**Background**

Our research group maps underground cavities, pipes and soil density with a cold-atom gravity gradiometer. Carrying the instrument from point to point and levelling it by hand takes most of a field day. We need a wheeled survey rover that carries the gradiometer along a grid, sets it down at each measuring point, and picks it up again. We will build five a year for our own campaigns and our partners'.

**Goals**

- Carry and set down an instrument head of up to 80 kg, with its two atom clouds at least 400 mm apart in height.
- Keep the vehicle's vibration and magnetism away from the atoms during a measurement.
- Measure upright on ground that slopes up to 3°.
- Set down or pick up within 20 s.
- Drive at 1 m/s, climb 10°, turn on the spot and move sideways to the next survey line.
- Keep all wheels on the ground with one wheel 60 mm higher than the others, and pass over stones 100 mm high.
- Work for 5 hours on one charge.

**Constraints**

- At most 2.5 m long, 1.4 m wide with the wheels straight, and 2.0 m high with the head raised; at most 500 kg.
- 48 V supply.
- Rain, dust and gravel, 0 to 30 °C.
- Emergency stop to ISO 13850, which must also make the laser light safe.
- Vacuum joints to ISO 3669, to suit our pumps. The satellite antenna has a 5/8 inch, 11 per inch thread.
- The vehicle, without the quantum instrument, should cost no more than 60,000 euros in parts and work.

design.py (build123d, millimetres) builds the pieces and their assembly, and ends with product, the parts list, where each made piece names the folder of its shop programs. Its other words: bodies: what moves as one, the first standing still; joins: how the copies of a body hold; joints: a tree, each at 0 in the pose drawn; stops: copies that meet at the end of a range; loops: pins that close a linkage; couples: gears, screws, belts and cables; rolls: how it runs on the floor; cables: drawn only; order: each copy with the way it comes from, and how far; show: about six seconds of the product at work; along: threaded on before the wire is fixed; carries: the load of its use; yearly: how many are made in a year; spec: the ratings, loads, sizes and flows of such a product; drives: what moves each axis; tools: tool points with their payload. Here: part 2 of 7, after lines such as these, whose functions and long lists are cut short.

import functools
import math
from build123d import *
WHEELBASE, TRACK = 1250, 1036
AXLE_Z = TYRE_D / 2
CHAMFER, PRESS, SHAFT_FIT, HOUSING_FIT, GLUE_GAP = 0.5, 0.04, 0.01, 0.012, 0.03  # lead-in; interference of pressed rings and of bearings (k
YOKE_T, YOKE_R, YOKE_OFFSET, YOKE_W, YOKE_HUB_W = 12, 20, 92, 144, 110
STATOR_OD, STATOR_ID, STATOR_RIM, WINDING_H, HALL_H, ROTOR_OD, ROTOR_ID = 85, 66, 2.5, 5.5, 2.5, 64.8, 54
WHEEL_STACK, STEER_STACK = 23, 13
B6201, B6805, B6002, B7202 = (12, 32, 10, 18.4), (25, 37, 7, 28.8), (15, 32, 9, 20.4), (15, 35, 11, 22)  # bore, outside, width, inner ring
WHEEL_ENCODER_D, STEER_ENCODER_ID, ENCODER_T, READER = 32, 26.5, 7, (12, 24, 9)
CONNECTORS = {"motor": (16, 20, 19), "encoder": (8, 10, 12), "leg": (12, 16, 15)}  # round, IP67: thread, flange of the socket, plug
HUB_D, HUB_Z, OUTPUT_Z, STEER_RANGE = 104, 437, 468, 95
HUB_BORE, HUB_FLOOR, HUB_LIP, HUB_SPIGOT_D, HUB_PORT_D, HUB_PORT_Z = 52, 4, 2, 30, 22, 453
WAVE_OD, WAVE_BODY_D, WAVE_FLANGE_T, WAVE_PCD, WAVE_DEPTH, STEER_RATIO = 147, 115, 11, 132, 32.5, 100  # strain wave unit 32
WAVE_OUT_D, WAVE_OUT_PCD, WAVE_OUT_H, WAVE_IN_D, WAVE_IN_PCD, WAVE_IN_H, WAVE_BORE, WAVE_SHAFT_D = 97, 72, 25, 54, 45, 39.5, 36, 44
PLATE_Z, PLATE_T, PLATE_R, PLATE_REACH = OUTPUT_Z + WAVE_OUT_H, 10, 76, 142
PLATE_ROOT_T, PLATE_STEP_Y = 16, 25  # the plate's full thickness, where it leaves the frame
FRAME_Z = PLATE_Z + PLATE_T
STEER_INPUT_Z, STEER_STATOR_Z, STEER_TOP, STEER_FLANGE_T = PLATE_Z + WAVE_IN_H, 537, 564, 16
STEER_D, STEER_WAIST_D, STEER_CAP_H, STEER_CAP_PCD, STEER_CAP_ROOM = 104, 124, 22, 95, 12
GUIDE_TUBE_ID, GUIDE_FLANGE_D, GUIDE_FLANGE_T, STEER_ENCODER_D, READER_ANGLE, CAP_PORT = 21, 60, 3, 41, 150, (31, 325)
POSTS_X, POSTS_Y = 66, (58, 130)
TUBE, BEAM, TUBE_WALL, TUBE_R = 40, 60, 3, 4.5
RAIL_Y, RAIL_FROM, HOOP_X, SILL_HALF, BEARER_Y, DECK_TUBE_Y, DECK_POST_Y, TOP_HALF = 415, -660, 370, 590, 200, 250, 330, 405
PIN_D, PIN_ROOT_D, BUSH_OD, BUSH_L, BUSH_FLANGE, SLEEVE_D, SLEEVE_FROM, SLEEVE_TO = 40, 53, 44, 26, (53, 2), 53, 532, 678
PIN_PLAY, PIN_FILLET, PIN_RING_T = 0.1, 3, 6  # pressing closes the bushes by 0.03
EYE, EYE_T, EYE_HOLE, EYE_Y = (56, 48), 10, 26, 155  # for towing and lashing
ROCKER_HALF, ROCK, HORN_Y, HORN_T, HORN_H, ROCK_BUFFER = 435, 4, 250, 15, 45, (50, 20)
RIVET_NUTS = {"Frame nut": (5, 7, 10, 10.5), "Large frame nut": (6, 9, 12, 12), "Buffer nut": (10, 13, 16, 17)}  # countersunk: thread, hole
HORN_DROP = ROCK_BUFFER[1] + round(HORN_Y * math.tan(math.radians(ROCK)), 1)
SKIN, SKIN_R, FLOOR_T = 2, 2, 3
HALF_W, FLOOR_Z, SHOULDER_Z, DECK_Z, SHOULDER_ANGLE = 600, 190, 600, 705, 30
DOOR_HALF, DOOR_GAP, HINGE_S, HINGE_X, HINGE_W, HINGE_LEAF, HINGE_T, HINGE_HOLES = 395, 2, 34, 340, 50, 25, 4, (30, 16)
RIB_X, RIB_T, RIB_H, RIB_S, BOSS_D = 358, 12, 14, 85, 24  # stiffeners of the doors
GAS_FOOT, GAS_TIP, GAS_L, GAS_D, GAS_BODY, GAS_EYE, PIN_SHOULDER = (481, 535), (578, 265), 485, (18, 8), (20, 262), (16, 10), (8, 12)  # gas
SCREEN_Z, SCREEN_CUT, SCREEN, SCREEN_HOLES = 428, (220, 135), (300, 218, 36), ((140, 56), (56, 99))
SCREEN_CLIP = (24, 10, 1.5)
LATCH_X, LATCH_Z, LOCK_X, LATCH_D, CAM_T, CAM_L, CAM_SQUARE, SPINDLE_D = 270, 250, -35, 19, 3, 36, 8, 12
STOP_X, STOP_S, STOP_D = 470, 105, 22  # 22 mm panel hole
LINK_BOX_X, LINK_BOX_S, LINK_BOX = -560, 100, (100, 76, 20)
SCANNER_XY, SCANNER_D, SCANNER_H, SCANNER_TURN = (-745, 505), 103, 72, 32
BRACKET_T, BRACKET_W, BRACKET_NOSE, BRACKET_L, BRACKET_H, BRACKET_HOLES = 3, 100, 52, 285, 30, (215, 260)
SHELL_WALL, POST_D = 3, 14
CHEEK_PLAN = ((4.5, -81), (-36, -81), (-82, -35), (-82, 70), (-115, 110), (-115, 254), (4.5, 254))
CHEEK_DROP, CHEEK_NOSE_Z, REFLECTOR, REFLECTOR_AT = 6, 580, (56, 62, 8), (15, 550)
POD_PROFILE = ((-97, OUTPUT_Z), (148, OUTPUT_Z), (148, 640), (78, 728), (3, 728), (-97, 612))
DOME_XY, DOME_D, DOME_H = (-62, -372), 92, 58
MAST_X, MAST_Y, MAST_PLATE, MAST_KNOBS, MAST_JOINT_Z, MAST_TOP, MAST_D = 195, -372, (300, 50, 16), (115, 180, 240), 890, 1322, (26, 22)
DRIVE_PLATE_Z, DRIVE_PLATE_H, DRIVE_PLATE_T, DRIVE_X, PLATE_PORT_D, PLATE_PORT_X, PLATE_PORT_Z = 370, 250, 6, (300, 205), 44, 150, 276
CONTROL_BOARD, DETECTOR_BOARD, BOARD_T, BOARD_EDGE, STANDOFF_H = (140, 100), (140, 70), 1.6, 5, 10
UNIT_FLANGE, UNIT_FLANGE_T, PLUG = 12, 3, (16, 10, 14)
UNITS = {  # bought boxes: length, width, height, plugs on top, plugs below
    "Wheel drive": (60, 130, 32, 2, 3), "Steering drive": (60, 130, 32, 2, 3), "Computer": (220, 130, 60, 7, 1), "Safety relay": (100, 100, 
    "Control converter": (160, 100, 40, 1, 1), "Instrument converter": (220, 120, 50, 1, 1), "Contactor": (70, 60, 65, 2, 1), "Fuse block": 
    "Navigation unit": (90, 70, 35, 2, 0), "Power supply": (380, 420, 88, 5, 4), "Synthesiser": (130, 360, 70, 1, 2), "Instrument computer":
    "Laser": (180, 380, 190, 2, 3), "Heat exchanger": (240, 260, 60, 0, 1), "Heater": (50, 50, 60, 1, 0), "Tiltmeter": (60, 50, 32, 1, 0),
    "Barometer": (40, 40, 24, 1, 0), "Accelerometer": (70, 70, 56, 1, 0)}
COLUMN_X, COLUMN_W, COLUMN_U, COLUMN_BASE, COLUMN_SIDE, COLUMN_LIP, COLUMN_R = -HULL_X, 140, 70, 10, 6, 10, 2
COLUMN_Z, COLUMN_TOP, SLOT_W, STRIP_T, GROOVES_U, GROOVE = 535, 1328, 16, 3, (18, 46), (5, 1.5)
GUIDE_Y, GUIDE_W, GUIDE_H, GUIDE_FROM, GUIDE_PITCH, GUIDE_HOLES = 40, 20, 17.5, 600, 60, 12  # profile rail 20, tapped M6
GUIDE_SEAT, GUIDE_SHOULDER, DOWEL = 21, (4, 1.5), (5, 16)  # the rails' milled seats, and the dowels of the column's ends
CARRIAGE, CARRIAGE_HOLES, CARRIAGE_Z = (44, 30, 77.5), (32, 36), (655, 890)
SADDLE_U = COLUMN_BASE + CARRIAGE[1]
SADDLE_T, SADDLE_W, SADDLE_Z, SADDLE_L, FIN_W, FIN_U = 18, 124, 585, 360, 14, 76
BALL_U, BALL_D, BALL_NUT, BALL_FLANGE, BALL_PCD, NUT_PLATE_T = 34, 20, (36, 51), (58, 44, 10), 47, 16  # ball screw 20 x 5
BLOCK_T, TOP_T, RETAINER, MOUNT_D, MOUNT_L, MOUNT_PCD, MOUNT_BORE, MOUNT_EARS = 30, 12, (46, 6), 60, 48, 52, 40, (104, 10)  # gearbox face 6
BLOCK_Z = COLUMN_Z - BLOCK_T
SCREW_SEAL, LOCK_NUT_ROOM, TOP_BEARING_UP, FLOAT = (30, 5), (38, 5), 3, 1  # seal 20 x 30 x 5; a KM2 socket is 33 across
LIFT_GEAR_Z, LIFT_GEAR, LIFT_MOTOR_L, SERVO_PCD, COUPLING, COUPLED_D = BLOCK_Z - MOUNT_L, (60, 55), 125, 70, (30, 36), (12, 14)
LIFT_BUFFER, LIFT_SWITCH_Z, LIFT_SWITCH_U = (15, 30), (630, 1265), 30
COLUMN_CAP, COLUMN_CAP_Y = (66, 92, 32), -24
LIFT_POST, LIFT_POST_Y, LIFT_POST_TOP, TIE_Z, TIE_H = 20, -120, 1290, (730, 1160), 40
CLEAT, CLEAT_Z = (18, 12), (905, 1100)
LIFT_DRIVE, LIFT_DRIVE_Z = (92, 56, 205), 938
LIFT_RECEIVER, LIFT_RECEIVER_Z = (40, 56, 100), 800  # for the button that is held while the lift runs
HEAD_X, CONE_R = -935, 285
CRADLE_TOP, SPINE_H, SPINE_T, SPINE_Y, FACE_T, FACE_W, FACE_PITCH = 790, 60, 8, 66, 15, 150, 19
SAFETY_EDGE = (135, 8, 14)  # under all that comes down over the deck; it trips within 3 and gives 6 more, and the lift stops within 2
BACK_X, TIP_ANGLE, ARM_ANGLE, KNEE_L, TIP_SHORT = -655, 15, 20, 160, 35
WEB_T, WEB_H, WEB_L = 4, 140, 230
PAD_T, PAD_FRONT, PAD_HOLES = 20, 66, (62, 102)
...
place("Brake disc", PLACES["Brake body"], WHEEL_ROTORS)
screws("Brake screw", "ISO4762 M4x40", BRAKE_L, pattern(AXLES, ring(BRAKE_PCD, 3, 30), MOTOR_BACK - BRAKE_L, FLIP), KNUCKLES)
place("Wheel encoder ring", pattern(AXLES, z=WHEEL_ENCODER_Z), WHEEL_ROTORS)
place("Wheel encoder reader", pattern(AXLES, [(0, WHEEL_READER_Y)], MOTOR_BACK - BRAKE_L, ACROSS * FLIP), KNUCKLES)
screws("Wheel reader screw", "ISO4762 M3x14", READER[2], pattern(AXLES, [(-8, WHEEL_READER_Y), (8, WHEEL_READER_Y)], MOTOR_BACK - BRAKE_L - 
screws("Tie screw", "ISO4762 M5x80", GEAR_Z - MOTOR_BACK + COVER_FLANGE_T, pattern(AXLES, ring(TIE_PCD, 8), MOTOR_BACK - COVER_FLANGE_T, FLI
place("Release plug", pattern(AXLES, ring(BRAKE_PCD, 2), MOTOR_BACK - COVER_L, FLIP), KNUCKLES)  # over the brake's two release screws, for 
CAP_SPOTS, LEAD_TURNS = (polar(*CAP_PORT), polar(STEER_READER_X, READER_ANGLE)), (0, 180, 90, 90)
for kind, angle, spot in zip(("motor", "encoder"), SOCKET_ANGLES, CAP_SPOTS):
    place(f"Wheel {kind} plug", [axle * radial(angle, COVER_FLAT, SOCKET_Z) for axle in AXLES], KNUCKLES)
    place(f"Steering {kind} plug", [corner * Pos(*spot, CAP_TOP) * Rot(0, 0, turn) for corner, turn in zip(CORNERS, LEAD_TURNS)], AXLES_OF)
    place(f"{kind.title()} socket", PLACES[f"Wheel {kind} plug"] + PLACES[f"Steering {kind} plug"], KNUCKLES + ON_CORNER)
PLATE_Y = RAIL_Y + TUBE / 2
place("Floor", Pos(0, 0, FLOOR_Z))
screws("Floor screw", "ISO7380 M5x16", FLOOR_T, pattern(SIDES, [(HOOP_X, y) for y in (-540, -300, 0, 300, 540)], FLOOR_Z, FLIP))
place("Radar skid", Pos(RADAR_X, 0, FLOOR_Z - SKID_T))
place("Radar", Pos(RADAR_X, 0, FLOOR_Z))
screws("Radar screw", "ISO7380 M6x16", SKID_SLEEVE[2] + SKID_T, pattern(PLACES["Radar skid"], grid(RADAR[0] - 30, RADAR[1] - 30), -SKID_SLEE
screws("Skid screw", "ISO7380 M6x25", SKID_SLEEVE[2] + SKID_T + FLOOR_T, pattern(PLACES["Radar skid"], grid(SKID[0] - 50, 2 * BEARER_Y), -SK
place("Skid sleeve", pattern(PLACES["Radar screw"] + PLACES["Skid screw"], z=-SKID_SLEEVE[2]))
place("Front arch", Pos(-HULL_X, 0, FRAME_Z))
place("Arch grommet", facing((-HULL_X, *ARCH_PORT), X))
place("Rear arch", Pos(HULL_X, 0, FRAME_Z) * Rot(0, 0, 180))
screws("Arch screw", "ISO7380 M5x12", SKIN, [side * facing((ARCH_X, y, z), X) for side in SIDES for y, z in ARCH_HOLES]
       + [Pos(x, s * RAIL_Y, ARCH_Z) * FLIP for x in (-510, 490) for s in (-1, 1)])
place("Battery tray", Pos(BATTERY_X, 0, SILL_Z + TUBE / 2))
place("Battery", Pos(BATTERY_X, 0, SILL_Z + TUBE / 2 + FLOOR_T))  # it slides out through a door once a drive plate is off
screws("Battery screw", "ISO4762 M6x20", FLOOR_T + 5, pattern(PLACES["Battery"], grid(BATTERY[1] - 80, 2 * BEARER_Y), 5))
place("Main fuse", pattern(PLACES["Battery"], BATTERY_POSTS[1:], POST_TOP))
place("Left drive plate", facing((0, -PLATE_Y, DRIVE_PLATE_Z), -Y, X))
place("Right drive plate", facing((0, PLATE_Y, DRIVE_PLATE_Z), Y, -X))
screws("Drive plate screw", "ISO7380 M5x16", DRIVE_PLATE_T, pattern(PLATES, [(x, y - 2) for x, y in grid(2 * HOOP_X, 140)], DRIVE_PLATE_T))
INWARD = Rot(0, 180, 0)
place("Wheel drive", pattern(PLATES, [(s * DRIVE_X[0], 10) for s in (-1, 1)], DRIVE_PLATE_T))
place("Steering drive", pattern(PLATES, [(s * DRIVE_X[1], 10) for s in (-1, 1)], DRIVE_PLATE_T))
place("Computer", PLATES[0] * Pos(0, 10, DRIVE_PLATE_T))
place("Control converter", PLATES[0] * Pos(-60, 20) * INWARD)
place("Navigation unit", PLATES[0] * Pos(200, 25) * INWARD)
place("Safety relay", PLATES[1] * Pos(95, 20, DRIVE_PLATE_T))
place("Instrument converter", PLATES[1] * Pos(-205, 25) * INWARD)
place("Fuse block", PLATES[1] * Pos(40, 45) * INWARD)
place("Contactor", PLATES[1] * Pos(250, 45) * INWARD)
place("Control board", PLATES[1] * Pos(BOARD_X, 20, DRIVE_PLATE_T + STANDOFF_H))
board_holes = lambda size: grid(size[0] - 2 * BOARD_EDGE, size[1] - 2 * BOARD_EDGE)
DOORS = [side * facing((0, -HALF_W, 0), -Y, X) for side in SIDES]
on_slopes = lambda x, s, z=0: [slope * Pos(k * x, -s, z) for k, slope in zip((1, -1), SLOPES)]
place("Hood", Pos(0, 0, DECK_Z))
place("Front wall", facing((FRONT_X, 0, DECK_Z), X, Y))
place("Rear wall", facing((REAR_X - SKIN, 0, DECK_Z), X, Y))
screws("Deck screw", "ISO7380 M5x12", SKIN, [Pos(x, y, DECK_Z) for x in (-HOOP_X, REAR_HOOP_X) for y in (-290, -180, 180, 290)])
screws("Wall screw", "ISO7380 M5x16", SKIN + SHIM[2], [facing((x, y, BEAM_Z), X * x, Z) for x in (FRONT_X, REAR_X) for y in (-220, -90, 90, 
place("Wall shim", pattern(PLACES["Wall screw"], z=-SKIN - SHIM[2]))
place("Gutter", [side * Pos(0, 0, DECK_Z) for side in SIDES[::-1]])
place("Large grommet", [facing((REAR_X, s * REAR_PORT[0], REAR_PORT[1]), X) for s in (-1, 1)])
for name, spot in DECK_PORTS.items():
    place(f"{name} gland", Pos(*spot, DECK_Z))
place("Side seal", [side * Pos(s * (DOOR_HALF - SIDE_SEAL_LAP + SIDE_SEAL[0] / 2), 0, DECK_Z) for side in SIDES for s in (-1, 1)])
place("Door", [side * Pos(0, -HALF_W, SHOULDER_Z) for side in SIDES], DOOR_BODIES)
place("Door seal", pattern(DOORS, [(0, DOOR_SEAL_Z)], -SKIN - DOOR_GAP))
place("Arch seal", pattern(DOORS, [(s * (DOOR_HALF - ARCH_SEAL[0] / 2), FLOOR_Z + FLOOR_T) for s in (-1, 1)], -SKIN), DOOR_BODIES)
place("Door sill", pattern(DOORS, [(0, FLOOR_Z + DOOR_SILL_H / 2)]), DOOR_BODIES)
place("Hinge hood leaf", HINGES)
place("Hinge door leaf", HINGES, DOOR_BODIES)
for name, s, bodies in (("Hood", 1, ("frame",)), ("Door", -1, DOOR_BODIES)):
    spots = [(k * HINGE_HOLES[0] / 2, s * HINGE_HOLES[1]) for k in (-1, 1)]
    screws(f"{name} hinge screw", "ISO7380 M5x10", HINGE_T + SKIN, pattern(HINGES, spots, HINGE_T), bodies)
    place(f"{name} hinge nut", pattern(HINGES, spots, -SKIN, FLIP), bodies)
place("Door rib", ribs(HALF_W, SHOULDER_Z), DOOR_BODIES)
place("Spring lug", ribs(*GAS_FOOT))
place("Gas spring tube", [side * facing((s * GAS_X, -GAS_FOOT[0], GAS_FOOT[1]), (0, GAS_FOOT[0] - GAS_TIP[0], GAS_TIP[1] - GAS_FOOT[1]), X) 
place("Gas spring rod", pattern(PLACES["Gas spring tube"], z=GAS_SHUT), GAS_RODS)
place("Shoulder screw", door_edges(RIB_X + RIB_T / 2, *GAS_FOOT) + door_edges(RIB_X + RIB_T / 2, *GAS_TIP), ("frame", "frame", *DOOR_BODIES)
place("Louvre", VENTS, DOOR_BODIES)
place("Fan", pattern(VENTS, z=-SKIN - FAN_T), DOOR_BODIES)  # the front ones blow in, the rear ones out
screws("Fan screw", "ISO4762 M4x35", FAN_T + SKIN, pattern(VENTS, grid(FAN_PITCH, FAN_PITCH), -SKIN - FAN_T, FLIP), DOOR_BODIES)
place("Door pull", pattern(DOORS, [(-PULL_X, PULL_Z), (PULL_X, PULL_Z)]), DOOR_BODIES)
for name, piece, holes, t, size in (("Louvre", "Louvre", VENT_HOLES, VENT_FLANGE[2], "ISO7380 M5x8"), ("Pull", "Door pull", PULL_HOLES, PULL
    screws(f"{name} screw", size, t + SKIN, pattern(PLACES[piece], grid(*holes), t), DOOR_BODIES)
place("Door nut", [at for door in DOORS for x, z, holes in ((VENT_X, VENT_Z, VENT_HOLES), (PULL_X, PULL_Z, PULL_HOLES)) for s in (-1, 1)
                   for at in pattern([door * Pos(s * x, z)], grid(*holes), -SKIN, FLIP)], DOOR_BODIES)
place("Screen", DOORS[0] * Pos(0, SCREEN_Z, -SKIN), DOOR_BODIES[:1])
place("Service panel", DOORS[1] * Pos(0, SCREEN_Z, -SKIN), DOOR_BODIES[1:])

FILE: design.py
place("Screen clip", [door * Pos(x, y + SCREEN_Z) * Rot(0, 0, 90 * (a > b)) for door in DOORS for a, b in SCREEN_HOLES for x, y in grid(2 * a, 2 * b)], DOOR_BODIES)
screws("Screen screw", "ISO7380 M5x12", SCREEN_CLIP[2] + SKIN, pattern(PLACES["Screen clip"], z=SCREEN_CLIP[2]), DOOR_BODIES)
place("Door latch", pattern(DOORS, [(-LATCH_X, LATCH_Z), (LATCH_X, LATCH_Z)]), DOOR_BODIES)
place("Latch wing", PLACES["Door latch"], [cam for cam in CAMS if "latch" in cam])
place("Door lock", pattern(DOORS, [(LOCK_X, LATCH_Z)]), DOOR_BODIES)
place("Lock plug", PLACES["Door lock"], CAMS[1::3])
BARRELS = pattern(DOORS, [(x, LATCH_Z) for x in (-LATCH_X, LOCK_X, LATCH_X)])
CAM_DEPTH = SKIN + DOOR_GAP + FLOOR_T + 0.2  # the door's seal draws the cams against the floor's lip
place("Latch nut", pattern(BARRELS, z=-SKIN, turn=FLIP), DOOR_BODIES)
place("Latch cam", pattern(BARRELS, z=-CAM_DEPTH - CAM_T), CAMS)
screws("Cam screw", "ISO7380 M6x10", CAM_T, pattern(BARRELS, z=-CAM_DEPTH - CAM_T, turn=FLIP), CAMS)
place("Stop button", on_slopes(STOP_X, STOP_S))
place("Stop collar", PLACES["Stop button"])
place("Stop nut", pattern(PLACES["Stop button"], z=-SKIN, turn=FLIP))
place("Scanner link box", on_slopes(LINK_BOX_X, LINK_BOX_S))
screws("Link box screw", "ISO4762 M4x8", SKIN, pattern(PLACES["Scanner link box"], [(-35, 0), (35, 0)], -SKIN, FLIP))
place("Scanner bracket", [Pos(SCANNER_XY[0], s * SCANNER_XY[1], DECK_Z) * Rot(0, 0, -s * SCANNER_TURN) for s in (-1, 1)])
place("Scanner", pattern(PLACES["Scanner bracket"], z=-SCANNER_H))
screws("Scanner screw", "ISO7380 M5x10", BRACKET_T, pattern(PLACES["Scanner bracket"], [(-25, 0), (25, 0)], BRACKET_T))
screws("Bracket screw", "ISO7380 M6x12", BRACKET_T + SKIN, pattern(PLACES["Scanner bracket"], [(x, 0) for x in BRACKET_HOLES], BRACKET_T))
place("Mast plate", Pos(MAST_X, MAST_Y, DECK_Z))
screws("Mast plate screw", "ISO4762 M6x30", MAST_PLATE[2] + SKIN, pattern(PLACES["Mast plate"], [(40, 0)], MAST_PLATE[2]))
screws("Mast knob", "KNOB M6x30", MAST_PLATE[2] + SKIN, pattern(PLACES["Mast plate"], [(x, 0) for x in MAST_KNOBS], MAST_PLATE[2]))
place("Deck nut", pattern(PLACES["Bracket screw"], z=-BRACKET_T - SKIN, turn=FLIP))
place("Mast", Pos(MAST_X, MAST_Y, DECK_Z + MAST_PLATE[2]))
place("Antenna", Pos(MAST_X, MAST_Y, MAST_TOP))
place("Radio dome", Pos(*DOME_XY, DECK_Z))
place("Dome nut", Pos(*DOME_XY, DECK_Z - SKIN) * FLIP)
for name, k, body in (("Left cheek", 0, "frame"), ("Right cheek", 1, "frame"), ("Left end box", 2, "rocker"), ("Right end box", 3, "rocker")):
    place(name, Pos(CORNERS[k].position), (body,))
shell_posts = lambda ks, xs: [Pos(CORNERS[k].position) * Pos(x, y * (-1) ** k, FRAME_Z - PLATE_ROOT_T) * FLIP for k in ks for x in xs for y in POSTS_Y]
screws("Cheek screw", "TAPPING 4.8x32", PLATE_ROOT_T, shell_posts((0, 1), (-POSTS_X,)))
screws("End box screw", "TAPPING 4.8x32", PLATE_ROOT_T, shell_posts((2, 3), (-POSTS_X, POSTS_X)), ROCKER)
place("Marker lamp", [facing((CHEEK_PLAN[2][0] - WHEELBASE / 2, s * (TRACK / 2 - REFLECTOR_AT[0]), REFLECTOR_AT[1]), -X, -Y) for s in (-1, 1)])
screws("Lamp screw", "ISO4762 M4x8", SHELL_WALL, pattern(PLACES["Marker lamp"], [(0, -20), (0, 20)], -SHELL_WALL, FLIP))
place("Radio stop", Pos(WHEELBASE / 2 + 120, -TRACK / 2 + 40, POD_PROFILE[3][1]) * Rot(0, 0, -12), ROCKER)
place("Radio stop top", PLACES["Radio stop"], ROCKER)
place("Hand controller", Pos(-290, -335, DECK_Z) * Rot(0, 0, -20))
place("Hand controller top", PLACES["Hand controller"])

# Lift: x forward from the column's back, z up
LIFT = Pos(COLUMN_X, 0, 0) * Rot(0, 0, 180)
BALL = LIFT * Pos(BALL_U, 0, 0)
NUT_Z, LIFT_MOTOR_Z = SADDLE_Z - NUT_PLATE_T, LIFT_GEAR_Z - LIFT_GEAR[1]
GUIDE_L = GUIDE_PITCH * GUIDE_HOLES
PORTS = [(u, s * (COLUMN_W / 2 - 7)) for u in (COLUMN_BASE / 2, COLUMN_U - COLUMN_LIP / 2) for s in (-1, 1)]
for name in ("Column", "Bearing block", "Column top"):
    place(name, LIFT)
place("Cover strip", LIFT * facing((COLUMN_U, 0, BLOCK_Z), X, Y))
place("Guide rail", pattern([LIFT], [(COLUMN_BASE, -GUIDE_Y), (COLUMN_BASE, GUIDE_Y)], GUIDE_FROM))
place("Carriage", [LIFT * Pos(COLUMN_BASE, y, z) for y in (-GUIDE_Y, GUIDE_Y) for z in CARRIAGE_Z], CRADLE)
screws("Guide screw", "ISO4762 M6x12", 4, [LIFT * facing((COLUMN_BASE - 4, y, GUIDE_FROM + GUIDE_PITCH * (k + 0.5)), -X) for y in (-GUIDE_Y, GUIDE_Y) for k in range(GUIDE_HOLES)])
place("Saddle", LIFT * facing((SADDLE_U, 0, SADDLE_Z), X, Y), CRADLE)
screws("Carriage screw", "ISO4762 M5x16", 10.5, [c * facing((CARRIAGE[1] + 10.5, y, z), X) for c in PLACES["Carriage"] for y, z in grid(*CARRIAGE_HOLES)], CRADLE)
place("Nut plate", BALL * Pos(0, 0, NUT_Z), CRADLE)
screws("Nut plate screw", "ISO4762 M6x30", NUT_PLATE_T, pattern([LIFT], [(SADDLE_U + SADDLE_T / 2, s * 36) for s in (-1, 1)], NUT_Z, FLIP), CRADLE)
place("Ball screw", BALL * Pos(0, 0, COLUMN_Z), ("lift screw",))
place("Ball nut", BALL * Pos(0, 0, NUT_Z), CRADLE)
screws("Ball nut screw", "ISO4762 M5x20", BALL_FLANGE[2], pattern([BALL], ring(BALL_PCD, 4, 45), NUT_Z - BALL_FLANGE[2], FLIP), CRADLE)
place("Thrust bearing outer ring", [BALL * Pos(0, 0, COLUMN_Z - k * B7202[2]) for k in (2, 1)])
place("Thrust bearing inner ring", PLACES["Thrust bearing outer ring"], ("lift screw",))
place("Screw lock nut", BALL * Pos(0, 0, BLOCK_Z), ("lift screw",))
place("Bearing retainer", BALL * Pos(0, 0, COLUMN_Z))
place("Screw seal", BALL * Pos(0, 0, COLUMN_Z + RETAINER[1] - SCREW_SEAL[1]))
place("Top bearing outer ring", BALL * Pos(0, 0, COLUMN_TOP + TOP_BEARING_UP))  # it slides in its seat as the column warms
place("Top bearing inner ring", PLACES["Top bearing outer ring"], ("lift screw",))
place("Column dowel", [LIFT * Pos(COLUMN_BASE / 2, s * GUIDE_Y, z - DOWEL[1] / 2) for z in (COLUMN_Z, COLUMN_TOP) for s in (-1, 1)])
screws("Block screw", "ISO4762 M5x40", BLOCK_T, pattern([LIFT], PORTS, BLOCK_Z, FLIP))
screws("Column top screw", "ISO4762 M5x16", 6.5, pattern([LIFT], PORTS, COLUMN_TOP + 6.5))
screws("Strip screw", "ISO7380 M4x10", STRIP_T, [LIFT * facing((COLUMN_U + STRIP_T, s * 20, z), X) for z in (BLOCK_Z + 12, COLUMN_TOP + TOP_T / 2) for s in (-1, 1)])
place("Coupling", BALL * Pos(0, 0, LIFT_GEAR_Z + 6), ("lift screw",))
place("Gearbox mount", BALL * Pos(0, 0, LIFT_GEAR_Z))
place("Lift gearbox housing", BALL * Pos(0, 0, LIFT_GEAR_Z))
place("Lift gearbox output", BALL * Pos(0, 0, LIFT_GEAR_Z), ("lift screw",))
place("Lift gearbox input", BALL * Pos(0, 0, LIFT_GEAR_Z), ("lift rotor",))
screws("Gearbox screw", "ISO4762 M5x50", MOUNT_L - 8, pattern([BALL], ring(MOUNT_PCD, 4, 45), BLOCK_Z - 8))
screws("Mount screw", "ISO4762 M6x20", MOUNT_EARS[1], pattern([BALL], grid(36, MOUNT_EARS[0] - 20), BLOCK_Z - MOUNT_EARS[1], FLIP))
screws("Retainer screw", "ISO7380 M4x12", RETAINER[1], pattern([BALL], grid(35, 35), COLUMN_Z + RETAINER[1]))
place("Lift motor", BALL * Pos(0, 0, LIFT_MOTOR_Z))
place("Lift rotor", BALL * Pos(0, 0, LIFT_MOTOR_Z), ("lift rotor",))
screws("Lift motor screw", "ISO4762 M5x16", 8, pattern([BALL], ring(SERVO_PCD, 4, 45), LIFT_MOTOR_Z - 8, FLIP))
place("Lift buffer", [at for z, turn in ((COLUMN_Z, Location()), (COLUMN_TOP, FLIP)) for at in pattern([LIFT], grid(0, 104)[:2], z, Pos(SADDLE_U + SADDLE_T / 2, 0) * turn)])
place("Lift switch", [LIFT * facing((LIFT_SWITCH_U, COLUMN_W / 2, z), Y) for z in LIFT_SWITCH_Z])
screws("Low column screw", "ISO4762 M8x12", TUBE_WALL, [facing((COLUMN_X + TUBE_WALL, s * 20, FRAME_Z + 45), X) for s in (-1, 1)])
screws("High column screw", "ISO4762 M8x12", TUBE_WALL, [facing((COLUMN_X + TUBE_WALL, y, TOP_Z), X) for y in (-56, -20, 20, 56)])
place("Column cap", Pos(COLUMN_X - COLUMN_U / 2, COLUMN_CAP_Y, COLUMN_TOP + TOP_T))
screws("Column cap screw", "ISO4762 M4x12", 4, pattern(PLACES["Column cap"], [(-18, -22), (18, -22)], 4))
POST_X = COLUMN_X - COLUMN_BASE / 2
place("Lift post", Pos(POST_X, LIFT_POST_Y, DECK_Z + 2))
place("Post tie", [facing((POST_X, -COLUMN_W / 2, z), -Y, X) for z in TIE_Z])
TIE_L = -LIFT_POST_Y - LIFT_POST / 2 - COLUMN_W / 2
screws("Post screw", "ISO4762 M5x70", TIE_L + LIFT_POST, pattern(PLACES["Post tie"], [(0, -11), (0, 11)], TIE_L + LIFT_POST))
place("Cable cleat", [facing((POST_X, LIFT_POST_Y - LIFT_POST / 2, z), -Y, X) for z in CLEAT_Z])
place("Lift drive", Pos(POST_X + LIFT_POST / 2 + LIFT_DRIVE[0] / 2, LIFT_POST_Y, LIFT_DRIVE_Z))
RECEIVER_X = POST_X + LIFT_POST / 2 + LIFT_RECEIVER[0] / 2
place("Lift receiver", Pos(RECEIVER_X, LIFT_POST_Y, LIFT_RECEIVER_Z))
screws("Lift drive screw", "ISO4762 M5x30", LIFT_POST, [facing((POST_X - LIFT_POST / 2, LIFT_POST_Y, z), -X)
                                                        for z in (LIFT_DRIVE_Z + 30, LIFT_DRIVE_Z + 160, LIFT_RECEIVER_Z + 20, LIFT_RECEIVER_Z + 80)])  # they hold the receiver too

# Cradle
HEAD_AT = Pos(HEAD_X, 0, 0)
CONES = [HEAD_AT * Rot(0, 0, a) * Pos(CONE_R, 0, 0) for a in (0, 120, 240)]
FACE_X, ARM_Z = COLUMN_X - FIN_U, CRADLE_TOP - TUBE / 2
SPINE_L = FACE_X - FACE_T - BACK_X - TUBE / 2
KNEE = CONES[1].position + Vector(*polar(KNEE_L, TIP_ANGLE))
ARM_L = (BACK_X - KNEE.X) / math.cos(math.radians(ARM_ANGLE))
BACK_HALF = KNEE.Y - ARM_L * math.sin(math.radians(ARM_ANGLE))
KNEE_MITRE, BACK_MITRE = (TIP_ANGLE + ARM_ANGLE) / 2, (90 - ARM_ANGLE) / 2
from_knee = lambda angle, z: [Pos(KNEE.X, s * KNEE.Y, z) * Rot(0, 0, s * angle) for s in (1, -1)]
handed = lambda frames: [frames[0], frames[1] * FLIP]
place("Cradle face", facing((FACE_X, 0, CRADLE_TOP - SPINE_H / 2), -X, -Y), CRADLE)
screws("Cradle screw", "ISO4762 M8x35", FACE_T, pattern(PLACES["Cradle face"], [(s * GUIDE_Y, k * FACE_PITCH) for s in (-1, 1) for k in (-1, 0, 1)], FACE_T), CRADLE)  # class 12.9, drawn to 20 kN
place("Cradle spine", [facing((FACE_X - FACE_T, s * SPINE_Y - SPINE_T / 2, CRADLE_TOP), Y, -X) for s in (-1, 1)], CRADLE)
EDGE_X, EDGE_Z = FACE_X - FACE_T, CRADLE_TOP - SPINE_H
place("Safety edge", [Pos(EDGE_X - SAFETY_EDGE[0] / 2, s * SPINE_Y, EDGE_Z) * FLIP for s in (-1, 1)] + [Pos(FACE_X - FACE_T / 2, 0, EDGE_Z) * ACROSS * FLIP], CRADLE)
place("Cradle back", Pos(BACK_X, 0, ARM_Z) * Rot(0, 0, -90), CRADLE)
place("Cradle arm", handed(from_knee(-ARM_ANGLE, ARM_Z)), CRADLE)
place("Cradle tip", handed(from_knee(TIP_ANGLE, ARM_Z)), CRADLE)
place("Cradle web", pattern(from_knee(-ARM_ANGLE, CRADLE_TOP - TUBE), [(30, WEB_T / 2)], turn=Rot(90, 0, 0)), CRADLE)
place("Cone pad", pattern(from_knee(TIP_ANGLE, CRADLE_TOP), [(-KNEE_L, 0)]), CRADLE)

screws("Pad screw", "ISO7380 M8x70", PAD_T + TUBE, pattern(PLACES["Cone pad"], [(x, 0) for x in PAD_HOLES], PAD_T), CRADLE)
place("Pad nut", pattern(PLACES["Pad screw"], z=-PAD_T - TUBE, turn=FLIP), CRADLE)
place("Pad sleeve", PLACES["Pad nut"], CRADLE)
place("Cone block", CONES[0] * Pos(0, 0, CRADLE_TOP), CRADLE)
place("Cone", pattern(CONES, z=CRADLE_TOP + PAD_T), CRADLE)
screws("Cone screw", "ISO4762 M8x35", PAD_T, pattern(CONES[1:], z=CRADLE_TOP, turn=FLIP), CRADLE)
screws("Rear cone screw", "ISO4762 M8x35", PAD_T + TUBE_WALL, pattern(CONES[:1], z=CRADLE_TOP - TUBE_WALL, turn=FLIP), CRADLE)
place("Load switch", PLACES["Cone pad"][0] * facing((-PAD_FRONT, 0, PAD_T / 2), -X, -Y), CRADLE)
place("Load switch cap", PLACES["Load switch"], CRADLE)
screws("Load switch screw", "ISO4762 M4x40", LOAD_SWITCH[0], pattern(PLACES["Load switch"], [(-12, 0), (12, 0)], LOAD_SWITCH[0]), CRADLE)

# Sensor head
COLLAR_TOP, LID_Z, UNDER_Z = COLLAR_Z + COLLAR_T, HEAD_TOP - LID_T, BASE_Z - BASE_T
LOW_STRUTS, HIGH_STRUTS, RODS = ring(2 * STRUT_R, 3), ring(2 * STRUT_R, 4, 45), ring(2 * ROD_R, 3, 30)
in_head = lambda z, points=((0, 0),), turn=Location(): pattern([HEAD_AT], points, z, turn)
place("Tripod plate", in_head(UNDER_Z), HEAD)
place("Lower strut", [HEAD_AT * Rot(0, 0, a) * Pos(STRUT_R, 0, BASE_Z) for a in (0, 120, 240)], HEAD)
place("Upper strut", [HEAD_AT * Rot(0, 0, a) * Pos(STRUT_R, 0, COLLAR_TOP) for a in (45, 135, 225, 315)], HEAD)
BASE_PORTS = [polar(BASE_PORT_R, a) for a in BASE_PORT_ANGLES]
place("Base gland", in_head(UNDER_Z, BASE_PORTS, FLIP), HEAD)
place("Lower shell", in_head(BASE_Z + SPONGE_GAP), HEAD)
place("Lower gasket", in_head(BASE_Z) + in_head(COLLAR_Z, turn=FLIP), HEAD)
place("Upper shell", in_head(COLLAR_TOP + SPONGE_GAP), HEAD)
place("Shell gasket", in_head(COLLAR_TOP) + in_head(LID_Z, turn=FLIP), HEAD)
place("Collar", in_head(COLLAR_Z), HEAD)
place("Head lid", in_head(LID_Z), HEAD)
screws("Strut foot screw", "ISO4762 M8x30", BASE_T, in_head(UNDER_Z, LOW_STRUTS, FLIP), HEAD)
screws("Collar screw", "ISO4762 M8x25", COLLAR_T, in_head(COLLAR_TOP, LOW_STRUTS), HEAD)
screws("Upper strut screw", "ISO4762 M8x25", COLLAR_T, in_head(COLLAR_Z, HIGH_STRUTS, FLIP), HEAD)
screws("Lid screw", "ISO7380 M6x20", LID_T, in_head(HEAD_TOP, HIGH_STRUTS), HEAD)
screws("Shell knob", "KNOB M6x12", SKIN, [HEAD_AT * radial(a, HEAD_D / 2, KNOB_Z) for a in (45, 135, 225, 315)], HEAD)
screws("Shell screw", "ISO7380 M5x12", SKIN, [HEAD_AT * radial(a, HEAD_D / 2, z) for a in (0, 120, 240) for z in (BASE_Z + 60, COLLAR_Z - 240)], HEAD)
place("Collar block", [HEAD_AT * Rot(0, 0, a) * Pos(0, 0, COLLAR_TOP) for a in (0, 120, 240)], HEAD)
place("Socket", pattern(CONES, z=COLLAR_Z - SOCKET_H), HEAD)
screws("Socket screw", "ISO4762 M6x25", COLLAR_T + LUG_SEAT, pattern(CONES, ring(SOCKET_PCD, 3, 60), COLLAR_TOP + LUG_SEAT), HEAD)
screws("Collar block screw", "ISO4762 M6x20", COLLAR_T, pattern(PLACES["Collar block"], [(196, -48), (196, 48)], -COLLAR_T, FLIP), HEAD)
for name in ("Grip bezel", "Head grip", "Breather"):
    place(name, HEAD_AT * radial(GRIP_ANGLE, HEAD_D / 2, GRIP_Z), HEAD)
screws("Grip screw", "ISO4762 M4x6", SKIN, pattern(PLACES["Grip bezel"], [(0, -72), (0, 72)], -SKIN, FLIP), HEAD)
place("Bundle entry", HEAD_AT * radial(ENTRY_ANGLE, HEAD_D / 2, ENTRY_Z), HEAD)
screws("Entry screw", "ISO4762 M4x8", SKIN, pattern(PLACES["Bundle entry"], [(0, -24), (0, 24)], -SKIN, FLIP), HEAD)
place("Bundle plug", PLACES["Bundle entry"], HEAD)
place("Head hatch", HEAD_AT * radial(HATCH_ANGLE, HEAD_D / 2, HATCH_Z), HEAD)
place("Hatch gasket", PLACES["Head hatch"], HEAD)
HATCH_SPOTS = [HEAD_AT * radial(HATCH_ANGLE + a, HEAD_D / 2, HATCH_Z + z) for a, z in grid(2 * HATCH_SCREWS[0], 2 * HATCH_SCREWS[1])]
screws("Hatch screw", "ISO7380 M5x12", HATCH[2] + SKIN, pattern(HATCH_SPOTS, z=HATCH[2]), HEAD)
in_shell = lambda across: math.sqrt((HEAD_D / 2 - SKIN) ** 2 - across ** 2 / 4) - HEAD_D / 2  # where a flat nut meets the shell's inside
place("Hatch nut", pattern(HATCH_SPOTS, z=in_shell(CLINCH[5][0]), turn=FLIP), HEAD)
place("Seam bar", HEAD_AT * radial(SEAM_ANGLE, HEAD_D / 2 + in_shell(SEAM_BAR[0]), SEAM_Z + SEAM_PITCH * (SEAM_SCREWS - 1) / 2), HEAD)
screws("Seam screw", "ISO7380 M4x8", SKIN, [HEAD_AT * radial(SEAM_ANGLE, HEAD_D / 2, SEAM_Z + SEAM_PITCH * k) for k in range(SEAM_SCREWS)], HEAD)
place("Seam cover", HEAD_AT * radial(SEAM_ANGLE, HEAD_D / 2, LID_Z - SPONGE_GAP - SEAM_COVER[1] / 2), HEAD)
LEG_ANGLES, LEG_PLUG = (60, 180, 300), radial(0, LEG_CAP_D / 2 + 2, LEG_PLUG_Z)
LEGS = [HEAD_AT * Rot(0, 0, a) * Pos(LEG_R, 0, 0) for a in LEG_ANGLES]
LEG_CAPS = [leg * Rot(0, 0, turn) for leg, turn in zip(LEGS, LEG_PLUG_TURNS)]
for name, frames in (("Leg guide", LEGS), ("Leg tube", LEGS), ("Leg motor", LEGS), ("Leg cap", LEG_CAPS), ("Leg plug", LEG_CAPS)):
    place(name, frames, HEAD)
place("Ram wiper", pattern(LEGS, z=LEG_GUIDE_Z), HEAD)
place("Ram bush", pattern(LEGS, z=LEG_GUIDE_Z + RAM_WIPER[1] + 1 + RAM_BUSH[1], turn=FLIP) + pattern(LEGS, z=LEG_GUIDE_TOP - RAM_BUSH[1]), HEAD)
place("Leg socket", [HEAD_AT * radial(a + turn, HEAD_D / 2, LEG_PORT_Z) for a, turn in zip(LEG_ANGLES, LEG_PORT_TURNS)], HEAD)
place("Leg lead plug", PLACES["Leg socket"], HEAD)
place("Leg socket nut", pattern(PLACES["Leg socket"], z=in_shell(16), turn=FLIP), HEAD)
place("Leg plug nut", pattern([cap * LEG_PLUG for cap in LEG_CAPS], z=-LEG_PLUG_SEAT, turn=FLIP), HEAD)
place("Leg screw", LEGS, FOOT_SCREWS)
for name in ("Leg nut", "Ram", "Foot pad"):
    place(name, LEGS, FEET)
screws("Leg foot screw", "ISO4762 M6x40", BASE_T + LEG_FLANGE_T, pattern(LEGS, ring(LEG_PCD, 4, 45), UNDER_Z, FLIP), HEAD)
screws("Leg cap screw", "ISO4762 M4x20", 10, pattern(LEGS, ring(LEG_PCD + 2, 4, 45), LEG_MOTOR_Z + 10), HEAD)
place("Ram key screw", [leg * radial(0, RAM_D / 2 + RAM_KEY_GAP, RAM_KEY_Z) for leg in LEGS], HEAD)
place("Ram key nut", [leg * radial(0, LEG_GUIDE_D / 2, RAM_KEY_Z) for leg in LEGS], HEAD)
place("Base flange", in_head(BASE_Z), HEAD)
screws("Base flange screw", "ISO4762 M8x25", BASE_T, in_head(UNDER_Z, ring(CF_PCD, 4), FLIP), HEAD)
place("Foot tube", in_head(BASE_Z + CF_T - CF_SOCKET), HEAD)
place("Stage tube", [HEAD_AT * Pos(0, 0, z + CF_T - CF_SOCKET) for z in LEVELS[1:3]], HEAD)
place("Seat flange", [HEAD_AT * Pos(0, 0, z - CF_T) for z in LEVELS[1:]], HEAD)
place("Bolt flange", [HEAD_AT * Pos(0, 0, z) for z in LEVELS[1:3]], HEAD)
place("Copper gasket", [HEAD_AT * Pos(0, 0, z) for z in LEVELS[1:]], HEAD)
CF_HOLES = ring(CF_PCD, 8, 22.5)
screws("Flange screw", "ISO4762 M8x30", CF_T, [at for z in LEVELS[1:3] for at in in_head(z + CF_T, CF_HOLES)], HEAD)
OPTIC_Z = LEVELS[3] + CF_T
screws("Window screw", "ISO4762 M8x30", CF_T, in_head(OPTIC_Z, CF_HOLES), HEAD)
place("Lower pyramid", in_head(LEVELS[2] - KNIFE_FLOOR), HEAD)
place("Upper pyramid", in_head(LEVELS[3] - KNIFE_FLOOR), HEAD)
place("Window flange", in_head(LEVELS[3]), HEAD)
place("Window", in_head(LEVELS[3] + 6), HEAD)
COLLIMATOR_Z, ADJUSTERS = OPTIC_Z + OPTIC_T + OPTIC_GAP, ring(OPTIC_PCD, 3, 10)
place("Collimator mount", in_head(OPTIC_Z), HEAD)
screws("Collimator mount screw", "ISO4762 M4x12", OPTIC_T / 2, in_head(OPTIC_Z + OPTIC_T / 2, ring(CF_PCD, 4)), HEAD)
place("Collimator", in_head(COLLIMATOR_Z), HEAD)
place("Collimator adjuster", in_head(OPTIC_Z + OPTIC_T + ADJUSTER_TIP, ADJUSTERS), HEAD)  # they push and tilt it by 2.8 mrad a turn, and the screws beside them pull it fast
screws("Collimator screw", "ISO4762 M4x14", OPTIC_FLANGE_T + OPTIC_GAP, in_head(COLLIMATOR_Z + OPTIC_FLANGE_T, ring(OPTIC_PCD, 3)), HEAD)

place("Detector port", [HEAD_AT * radial(a, PORT_OUT, z + DETECT_UP) for z in LEVELS[1:3] for a in (0, 180)], HEAD)
place("Photodiode row", PLACES["Detector port"], HEAD)
place("Dispenser port", [HEAD_AT * radial(90, PORT_OUT, z - DISPENSER_DOWN) for z in LEVELS[2:]], HEAD)
place("Rubidium dispenser", PLACES["Dispenser port"], HEAD)
place("Pump port", HEAD_AT * radial(90, PORT_OUT, PUMP_Z), HEAD)
place("Ion pump", PLACES["Pump port"], HEAD)
place("Mirror port", HEAD_AT * radial(MIRROR_PORT[0], PORT_OUT, MIRROR_PORT[1]), HEAD)
place("Mirror feedthrough", PLACES["Mirror port"], HEAD)
place("Valve port", HEAD_AT * radial(VALVE_ANGLE, PORT_OUT, PUMP_Z), HEAD)
place("Roughing valve", PLACES["Valve port"], HEAD)  # a turbo pump is hung on here for bake-out and leak test; the valve is shut once the ion pump runs
place("Port seal", [at for k in (0, 1) for at in (*PLACES["Detector port"][2 * k:2 * k + 2], PLACES["Dispenser port"][k])] + PLACES["Pump port"] + PLACES["Mirror port"] + PLACES["Valve port"], HEAD)
PORT_HOLES = ring(PORT_PCD, 6)
screws("Port screw", "ISO4762 M4x14", PORT_T, pattern(PLACES["Port seal"], PORT_HOLES, PORT_T), HEAD)
place("Mirror stage", in_head(BASE_Z + CF_T), HEAD)
place("Mirror gimbal", in_head(BASE_Z + CF_T), ("mirror gimbal",))
place("Mirror", in_head(BASE_Z + CF_T), ("mirror",))
place("Wave plate", in_head(BASE_Z + CF_T + MIRROR_FACE[1]), ("mirror",))  # it gives the rising beam the polarisation that traps
screws("Mirror stage screw", "ISO4762 M4x12", 5, in_head(BASE_Z + CF_T + 5, ring(MIRROR_STAGE[2], 3)), HEAD)
place("Shield rod", in_head(SHIELD_TO + 8, RODS), HEAD)
place("Shield spacer", in_head(BASE_Z, RODS), HEAD)
place("Shield nut", in_head(SHIELD_TO, RODS), HEAD)
SHIELD_STEPS = (SHIELD_T, 2 * SHIELD_T + END_T)  # where the outer and the inner shield begin
for name, step in (("Outer shield cap", 0), ("Shield end", SHIELD_T), ("Inner shield cap", SHIELD_T + END_T)):
    place(name, in_head(SHIELD_FROM + step) + in_head(SHIELD_TO - step, turn=INWARD), HEAD)
for name, k in (("Outer shield", 0), ("Inner shield", 1), ("Coil former", 1)):
    place(name, in_head(SHIELD_FROM + SHIELD_STEPS[k]), HEAD)
shield_length = lambda k: SHIELD_TO - SHIELD_FROM - 2 * SHIELD_STEPS[k]
LIT = [((mouth - hole) / 2, (PYRAMID_MOUTH - hole) / 2) for mouth, hole in zip((PYRAMID_HOLES[1], PYRAMID_MOUTH), PYRAMID_HOLES)]  # height of a pyramid's level beams, and depth of its facets
TRAP_Z = [z - KNIFE_FLOOR - depth + height / 2 for z, (height, depth) in zip(LEVELS[2:], LIT)]  # each pair of coils has its zero in the middle of those beams
place("Trap coil", [HEAD_AT * Pos(0, 0, z + s * TRAP_SPACING / 2 - TRAP_COIL[1] / 2) for z in TRAP_Z for s in (-1, 1)], HEAD)
BIAS_Z = [(SHIELD_FROM + SHIELD_TO) / 2 + k * BIAS_COIL[1] for k in (-1, 0, 1)]
place("Bias coil", in_head(BIAS_Z[0]) + in_head(BIAS_Z[1]), HEAD)  # 3.1 mA give 80 mG
place("Trim coil", in_head(BIAS_Z[0]) + in_head(BIAS_Z[2], turn=FLIP), HEAD)  # some 25 mA cancel the Earth's field that enters by the caps' holes; both falls are then even within 1.3 %
place("Detector board", HEAD_AT * Rot(0, 0, 117) * Pos(0, 120, BASE_Z + STANDOFF_H), HEAD)
place("Heater", HEAD_AT * Rot(0, 0, 225) * Pos(0, 128, BASE_Z) * Rot(0, 0, 180), HEAD)
place("Accelerometer", HEAD_AT * Rot(0, 0, 300) * Pos(0, 105, UNDER_Z) * FLIP, HEAD)
place("Tiltmeter", HEAD_AT * Rot(0, 0, 180) * Pos(0, 140, UNDER_Z) * FLIP, HEAD)
place("Barometer", HEAD_AT * Rot(0, 0, 20) * Pos(0, 105, UNDER_Z) * FLIP, HEAD)
for name, size, body in (("Control", CONTROL_BOARD, "frame"), ("Detector", DETECTOR_BOARD, "head")):
    place(f"{name} standoff", pattern(PLACES[f"{name} board"], board_holes(size), -STANDOFF_H - DRIVE_PLATE_T * (name == "Control")), (body,))
    screws(f"{name} board screw", "ISO4762 M3x6", BOARD_T, pattern(PLACES[f"{name} board"], board_holes(size), BOARD_T), (body,))

# Instrument case
CASE = Pos(CASE_X, 0, CASE_Z + CASE_H / 2)
LIDS = [CASE * side * facing((0, -CASE_HALF, 0), -Y, X) for side in SIDES]
RACK_Z = CASE_Z + CASE_WALL
place("Isolator", [Pos(x, s * DECK_TUBE_Y, DECK_Z) for x in ISOLATOR_X for s in (-1, 1)])
screws("Isolator screw", "ISO4762 M6x16", CASE_WALL + RACK_T, pattern(PLACES["Isolator"], z=RACK_Z + RACK_T - DECK_Z))
place("Case", CASE)
place("Case lid", LIDS)
place("Case handle", pattern(LIDS, [(-DISH_X, DISH_UP), (DISH_X, DISH_UP)], CASE_LID - DISH[2]))
place("Lid stacker", pattern(LIDS, [(-STACKER_X, CASE_H / 2), (STACKER_X, CASE_H / 2)], CASE_LID))
place("Lid tab", pattern(LIDS, [(-TAB_X, TAB_UP), (TAB_X, TAB_UP)], CASE_LID))
place("Case catch", [lid * facing((s * CASE_W / 2, y, 0), X * s, Z) for lid in LIDS for s in (-1, 1) for y in CATCH_UP])
place("Catch strap", PLACES["Case catch"])
screws("Catch screw", "ISO7380 M5x10", 5, pattern(PLACES["Case catch"], [(-18, -10), (-18, 10)], 5))
place("Bundle gland", Pos(BUNDLE_X, 0, CASE_Z + CASE_H))
place("Case gland", facing((CASE_X - CASE_W / 2, *CASE_PORT), -X))
place("Cooler gland", facing((CASE_X + CASE_W / 2, *COOLER_PORT), X))
for name in GLANDS:
    place(f"{name} gland nut", pattern(PLACES[f"{name} gland"], z=-CASE_WALL if name in CASE_GLANDS else -SKIN, turn=FLIP))
place("Rack tray", Pos(CASE_X, 0, RACK_Z))
place("Power supply", Pos(CASE_X, 0, RACK_Z + RACK_T))
SHELF = PLACES["Power supply"][0] * Pos(0, 0, UNITS["Power supply"][2])
place("Laser", SHELF * Pos(85, 0))
place("Synthesiser", SHELF * Pos(-105, 0))
place("Instrument computer", SHELF * Pos(-105, 0, UNITS["Synthesiser"][2]))
place("Heat exchanger", CASE * facing((CASE_W / 2, 40, 10), X, Y))
UNIT_SCREWS = {  # the screws of the bought boxes: length, and the boxes that they hold
    "Unit screw": (8, ("Wheel drive", "Steering drive", "Computer", "Safety relay", "Control converter", "Instrument converter", "Contactor", "Fuse block", "Navigation unit")),
    "Sensor screw": (10, ("Heater", "Tiltmeter", "Barometer", "Accelerometer")),
    **{f"{name} screw": (length, (name,)) for name, length in (("Power supply", 8), ("Synthesiser", 10), ("Instrument computer", 10), ("Laser", 10), ("Heat exchanger", 14))}}
unit_holes = lambda length, width: grid(length + UNIT_FLANGE, width - 20) if length > 75 or width > 100 else [(s * (length + UNIT_FLANGE) / 2, 0) for s in (-1, 1)]
for name, (length, units) in UNIT_SCREWS.items():
    screws(name, f"ISO4762 M4x{length}", UNIT_FLANGE_T + CASE_WALL * ("Heat exchanger" in units),
           [at for unit in units for at in pattern(PLACES[unit], unit_holes(*UNITS[unit][:2]), UNIT_FLANGE_T)], CARRIERS[units[0]][:1])
place("Heat exchanger nut", pattern(PLACES["Heat exchanger screw"], z=-UNIT_FLANGE_T - CASE_WALL, turn=FLIP))

# Rivet nuts in the frame's thin walls
under = lambda *names: [frame * Pos(0, 0, -SCREWS[name]["grip"]) for name in names for frame in PLACES[name]]
place("Frame nut", under("Floor screw", "Arch screw", "Drive plate screw", "Deck screw", "Wall screw"))
place("Large frame nut", under("Skid screw", "Battery screw", "Mast plate screw", "Mast knob") + pattern(PLACES["Isolator"], z=-SKIN))
place("Buffer nut", PLACES["Rocker buffer"], ROCKER)

# ======== Frame and rocker: welded box section
def frame_tube(name, length, width=TUBE, height=TUBE, clear=(), pivot=False):
    with BuildPart() as tube:
        extrude(box_section(width, height), length / 2, both=True)
        for nut, (_, hole, head, _) in RIVET_NUTS.items():
            for frame in bore_at(tube, seen_from(name, nut), hole, 0, TUBE_WALL + 0.5):
                with Locations(frame):
                    CounterSinkHole(hole / 2, head / 2, TUBE_WALL, 90)
        near_wall_holes(tube, name, width, *clear)
        if pivot:
            cross_hole(SLEEVE_D + 0.4, facing((0, width / 2, 0), Y), width + 1)
    return tube.part


def make_rail():
    return frame_tube("Rail", RAIL_TO - RAIL_FROM, TUBE, BEAM)


def make_front_beam():
    return frame_tube("Front beam", 2 * BEAM_HALF, BEAM, BEAM)


def make_lift_beam():
    return frame_tube("Lift beam", 2 * BEAM_HALF, BEAM, BEAM, ["Low column screw"])


def make_rear_beam():
    return frame_tube("Rear beam", 2 * BEAM_HALF, BEAM, BEAM, pivot=True)


def make_rocker_beam():
    return frame_tube("Rocker beam", 2 * ROCKER_HALF, BEAM, BEAM, pivot=True)


def make_sill_tube():
    return frame_tube("Sill tube", 2 * SILL_HALF)


def make_bearer():
    return frame_tube("Bearer", 2 * HOOP_X - TUBE)


def make_hull_post():
    return frame_tube("Hull post", LOW_POST_L)


def make_deck_post():
    return frame_tube("Deck post", DECK_POST_L)


def make_front_top_tube():
    return frame_tube("Front top tube", 2 * TOP_HALF, clear=["High column screw"])


def make_rear_top_tube():
    return frame_tube("Rear top tube", 2 * TOP_HALF)


def make_deck_tube():
    return frame_tube("Deck tube", REAR_HOOP_X + HOOP_X - TUBE)


def make_mast_tube():
    return frame_tube("Mast tube", MAST_TUBE_L)


def make_mast_tie():
    return frame_tube("Mast tie", MAST_TIE_L)


def make_spring_lug():
    reach = GAS_FOOT[0] - PLATE_Y
    with BuildPart() as lug:
        extrude(outline([(reach, -BOSS_D / 2), (reach, BOSS_D / 2), (-BOSS_D / 2, BOSS_D / 2, 10), (-BOSS_D / 2, -BOSS_D / 2, 10)]), RIB_T)
        bore(6, 0, RIB_T)  # M6
    return lug.part


def make_steering_plate():
    low = PLATE_T - PLATE_ROOT_T
    with BuildPart() as plate:
        extrude(outline(mirrored([(PLATE_R, 0), (PLATE_R, PLATE_REACH, 6)]), Plane.XY.offset(low)), PLATE_ROOT_T)
        cylinder(2 * PLATE_R, 0, PLATE_T)
        bore(WAVE_OD + 3, low, 0)  # the reducer's seat, milled after welding
        pocket(2 * PLATE_R, 2 * PLATE_STEP_Y, low, 0)
        bore(WAVE_BODY_D + 0.6, 0, PLATE_T)
        clearance_holes(plate, "Steering plate", "Wave screw", "Cheek screw", "End box screw")
    return plate.part


def make_lashing_eye():
    length, half = EYE[0], EYE[1] / 2
    with BuildPart() as eye:
        extrude(outline([(0, -half), (length, -half, half - 2), (length, half, half - 2), (0, half)]), EYE_T)
        bore(EYE_HOLE, 0, EYE_T, [(length - half, 0)])
    return eye.part


def make_stop_horn():
    reach, bottom = WHEELBASE / 2 - RAIL_TO + BEAM + ROCK_BUFFER[0] / 2 + 5, -HORN_DROP - HORN_H
    with BuildPart() as horn:
        extrude(outline([(6, 0), (BEAM - 6, 0), (BEAM + 20, -HORN_DROP, 12), (reach, -HORN_DROP, 3), (reach, bottom + 12, 6), (BEAM - 10, bottom, 20), (6, -24, 12)]), HORN_T)
    return horn.part


def make_pivot_pin():
    with BuildPart() as pin:
        revolve(turned((PIN_FROM, PIN_ROOT_D, PIN_SHOULDER_X, PIN_D - PIN_PLAY, PIN_END), edge=1), Axis.Z)
        fillet(pin.edges().filter_by(GeomType.CIRCLE).filter_by_position(Axis.Z, PIN_SHOULDER_X - 0.1, PIN_SHOULDER_X + 0.1).sort_by(SortBy.RADIUS)[0], PIN_FILLET)
        tapped_holes(pin, "Pivot pin", "Pivot screw")
    return pin.part


def make_pivot_ring():  # it bridges the pin's fillet and takes the bush's thrust
    with BuildPart() as part:
        revolve(turned((0, PIN_ROOT_D, PIN_RING_T), (0, PIN_D, PIN_RING_T), 0), Axis.Z)
        chamfer(part.edges().filter_by(GeomType.CIRCLE).group_by(Axis.Z)[0].sort_by(SortBy.RADIUS)[0], PIN_FILLET)
    return part.part


def make_pivot_sleeve():
    with BuildPart() as part:
        revolve(turned((SLEEVE_FROM, SLEEVE_D, SLEEVE_TO), (SLEEVE_FROM, BUSH_OD, SLEEVE_TO), 1), Axis.Z)  # bored after welding
    return part.part


def make_pivot_washer():
    with BuildPart() as washer:
        revolve(turned((0, SLEEVE_D, 6), (0, CLEARANCE[12], 6)), Axis.Z)
    return washer.part


# ======== Steering drive
def make_steering_housing():
    with BuildPart() as housing:
        revolve(turned((FRAME_Z, WAVE_OD, FRAME_Z + STEER_FLANGE_T, STEER_WAIST_D, STEER_STATOR_Z - 4, STEER_D, STEER_TOP),
                       (FRAME_Z, WAVE_BODY_D + 0.04, PLATE_Z + WAVE_DEPTH + 1.5, STATOR_OD - 2 * STATOR_RIM, STEER_STATOR_Z, STATOR_OD + 0.05, STEER_TOP)), Axis.Z)
        tapped_holes(housing, "Steering housing", "Wave screw", "Steering cap screw")
    return housing.part


def make_steering_shaft():
    low, top = STEER_INPUT_Z - 2, STEER_STATOR_Z + STEER_STACK + 2
    with BuildPart() as shaft:
        revolve(turned((low, ROTOR_ID + 8, STEER_STATOR_Z, ROTOR_ID - 0.04, top), (low, WAVE_IN_D + 0.03, STEER_INPUT_Z, WAVE_BORE - 2, top)), Axis.Z)
        clearance_holes(shaft, "Steering shaft", "Steering shaft screw")
    return shaft.part


def make_steering_cap():
    low, seat = STEER_TOP - 3, STEER_TOP + STEER_CAP_ROOM
    with BuildPart() as cap:
        revolve(turned((low, STATOR_OD, STEER_TOP, STEER_D, CAP_TOP), (low, STATOR_OD - 6, seat, B6805[1] - HOUSING_FIT, seat + B6805[2], B6805[1] - 4, CAP_TOP)), Axis.Z)
        for kind, spot in zip(("motor", "encoder"), CAP_SPOTS):  # M16 x 1, M8 x 1
            bore(CONNECTORS[kind][0], seat, CAP_TOP, [spot])
        clearance_holes(cap, "Steering cap", "Steering cap screw", "Steering reader screw")
    return cap.part


def make_cable_tube():
    low, seat = OUTPUT_Z - GUIDE_FLANGE_T, STEER_TOP + STEER_CAP_ROOM
    with BuildPart() as tube:
        revolve(turned((low, GUIDE_FLANGE_D - 0.05, OUTPUT_Z, B6805[0] + 3, seat - READER[2], STEER_ENCODER_ID - GLUE_GAP, seat, B6805[0] + SHAFT_FIT, CAP_TOP - 1),
                       (low, GUIDE_TUBE_ID, CAP_TOP - 1)), Axis.Z)
    return tube.part


def make_steering_hub():
    low, top = HUB_Z - 4, OUTPUT_Z + HUB_LIP
    with BuildPart() as hub:
        revolve(turned((low, HUB_SPIGOT_D, HUB_Z, HUB_D, top), (low, 0, HUB_Z + HUB_FLOOR, HUB_BORE, OUTPUT_Z - GUIDE_FLANGE_T, GUIDE_FLANGE_D, OUTPUT_Z, WAVE_OUT_D + 0.04, top)), Axis.Z)
        clearance_holes(hub, "Steering hub", "Yoke screw")
        cross_hole(HUB_PORT_D, radial(90, HUB_D / 2, HUB_PORT_Z), (HUB_D - HUB_BORE) / 2 + 4)  # way for the wheel's cables with their plugs
    return hub.part


YOKE_LINE = [(YOKE_OFFSET + YOKE_T, AXLE_Z - YOKE_W / 2), (YOKE_OFFSET + YOKE_T, HUB_Z), (-YOKE_HUB_W / 2, HUB_Z)]
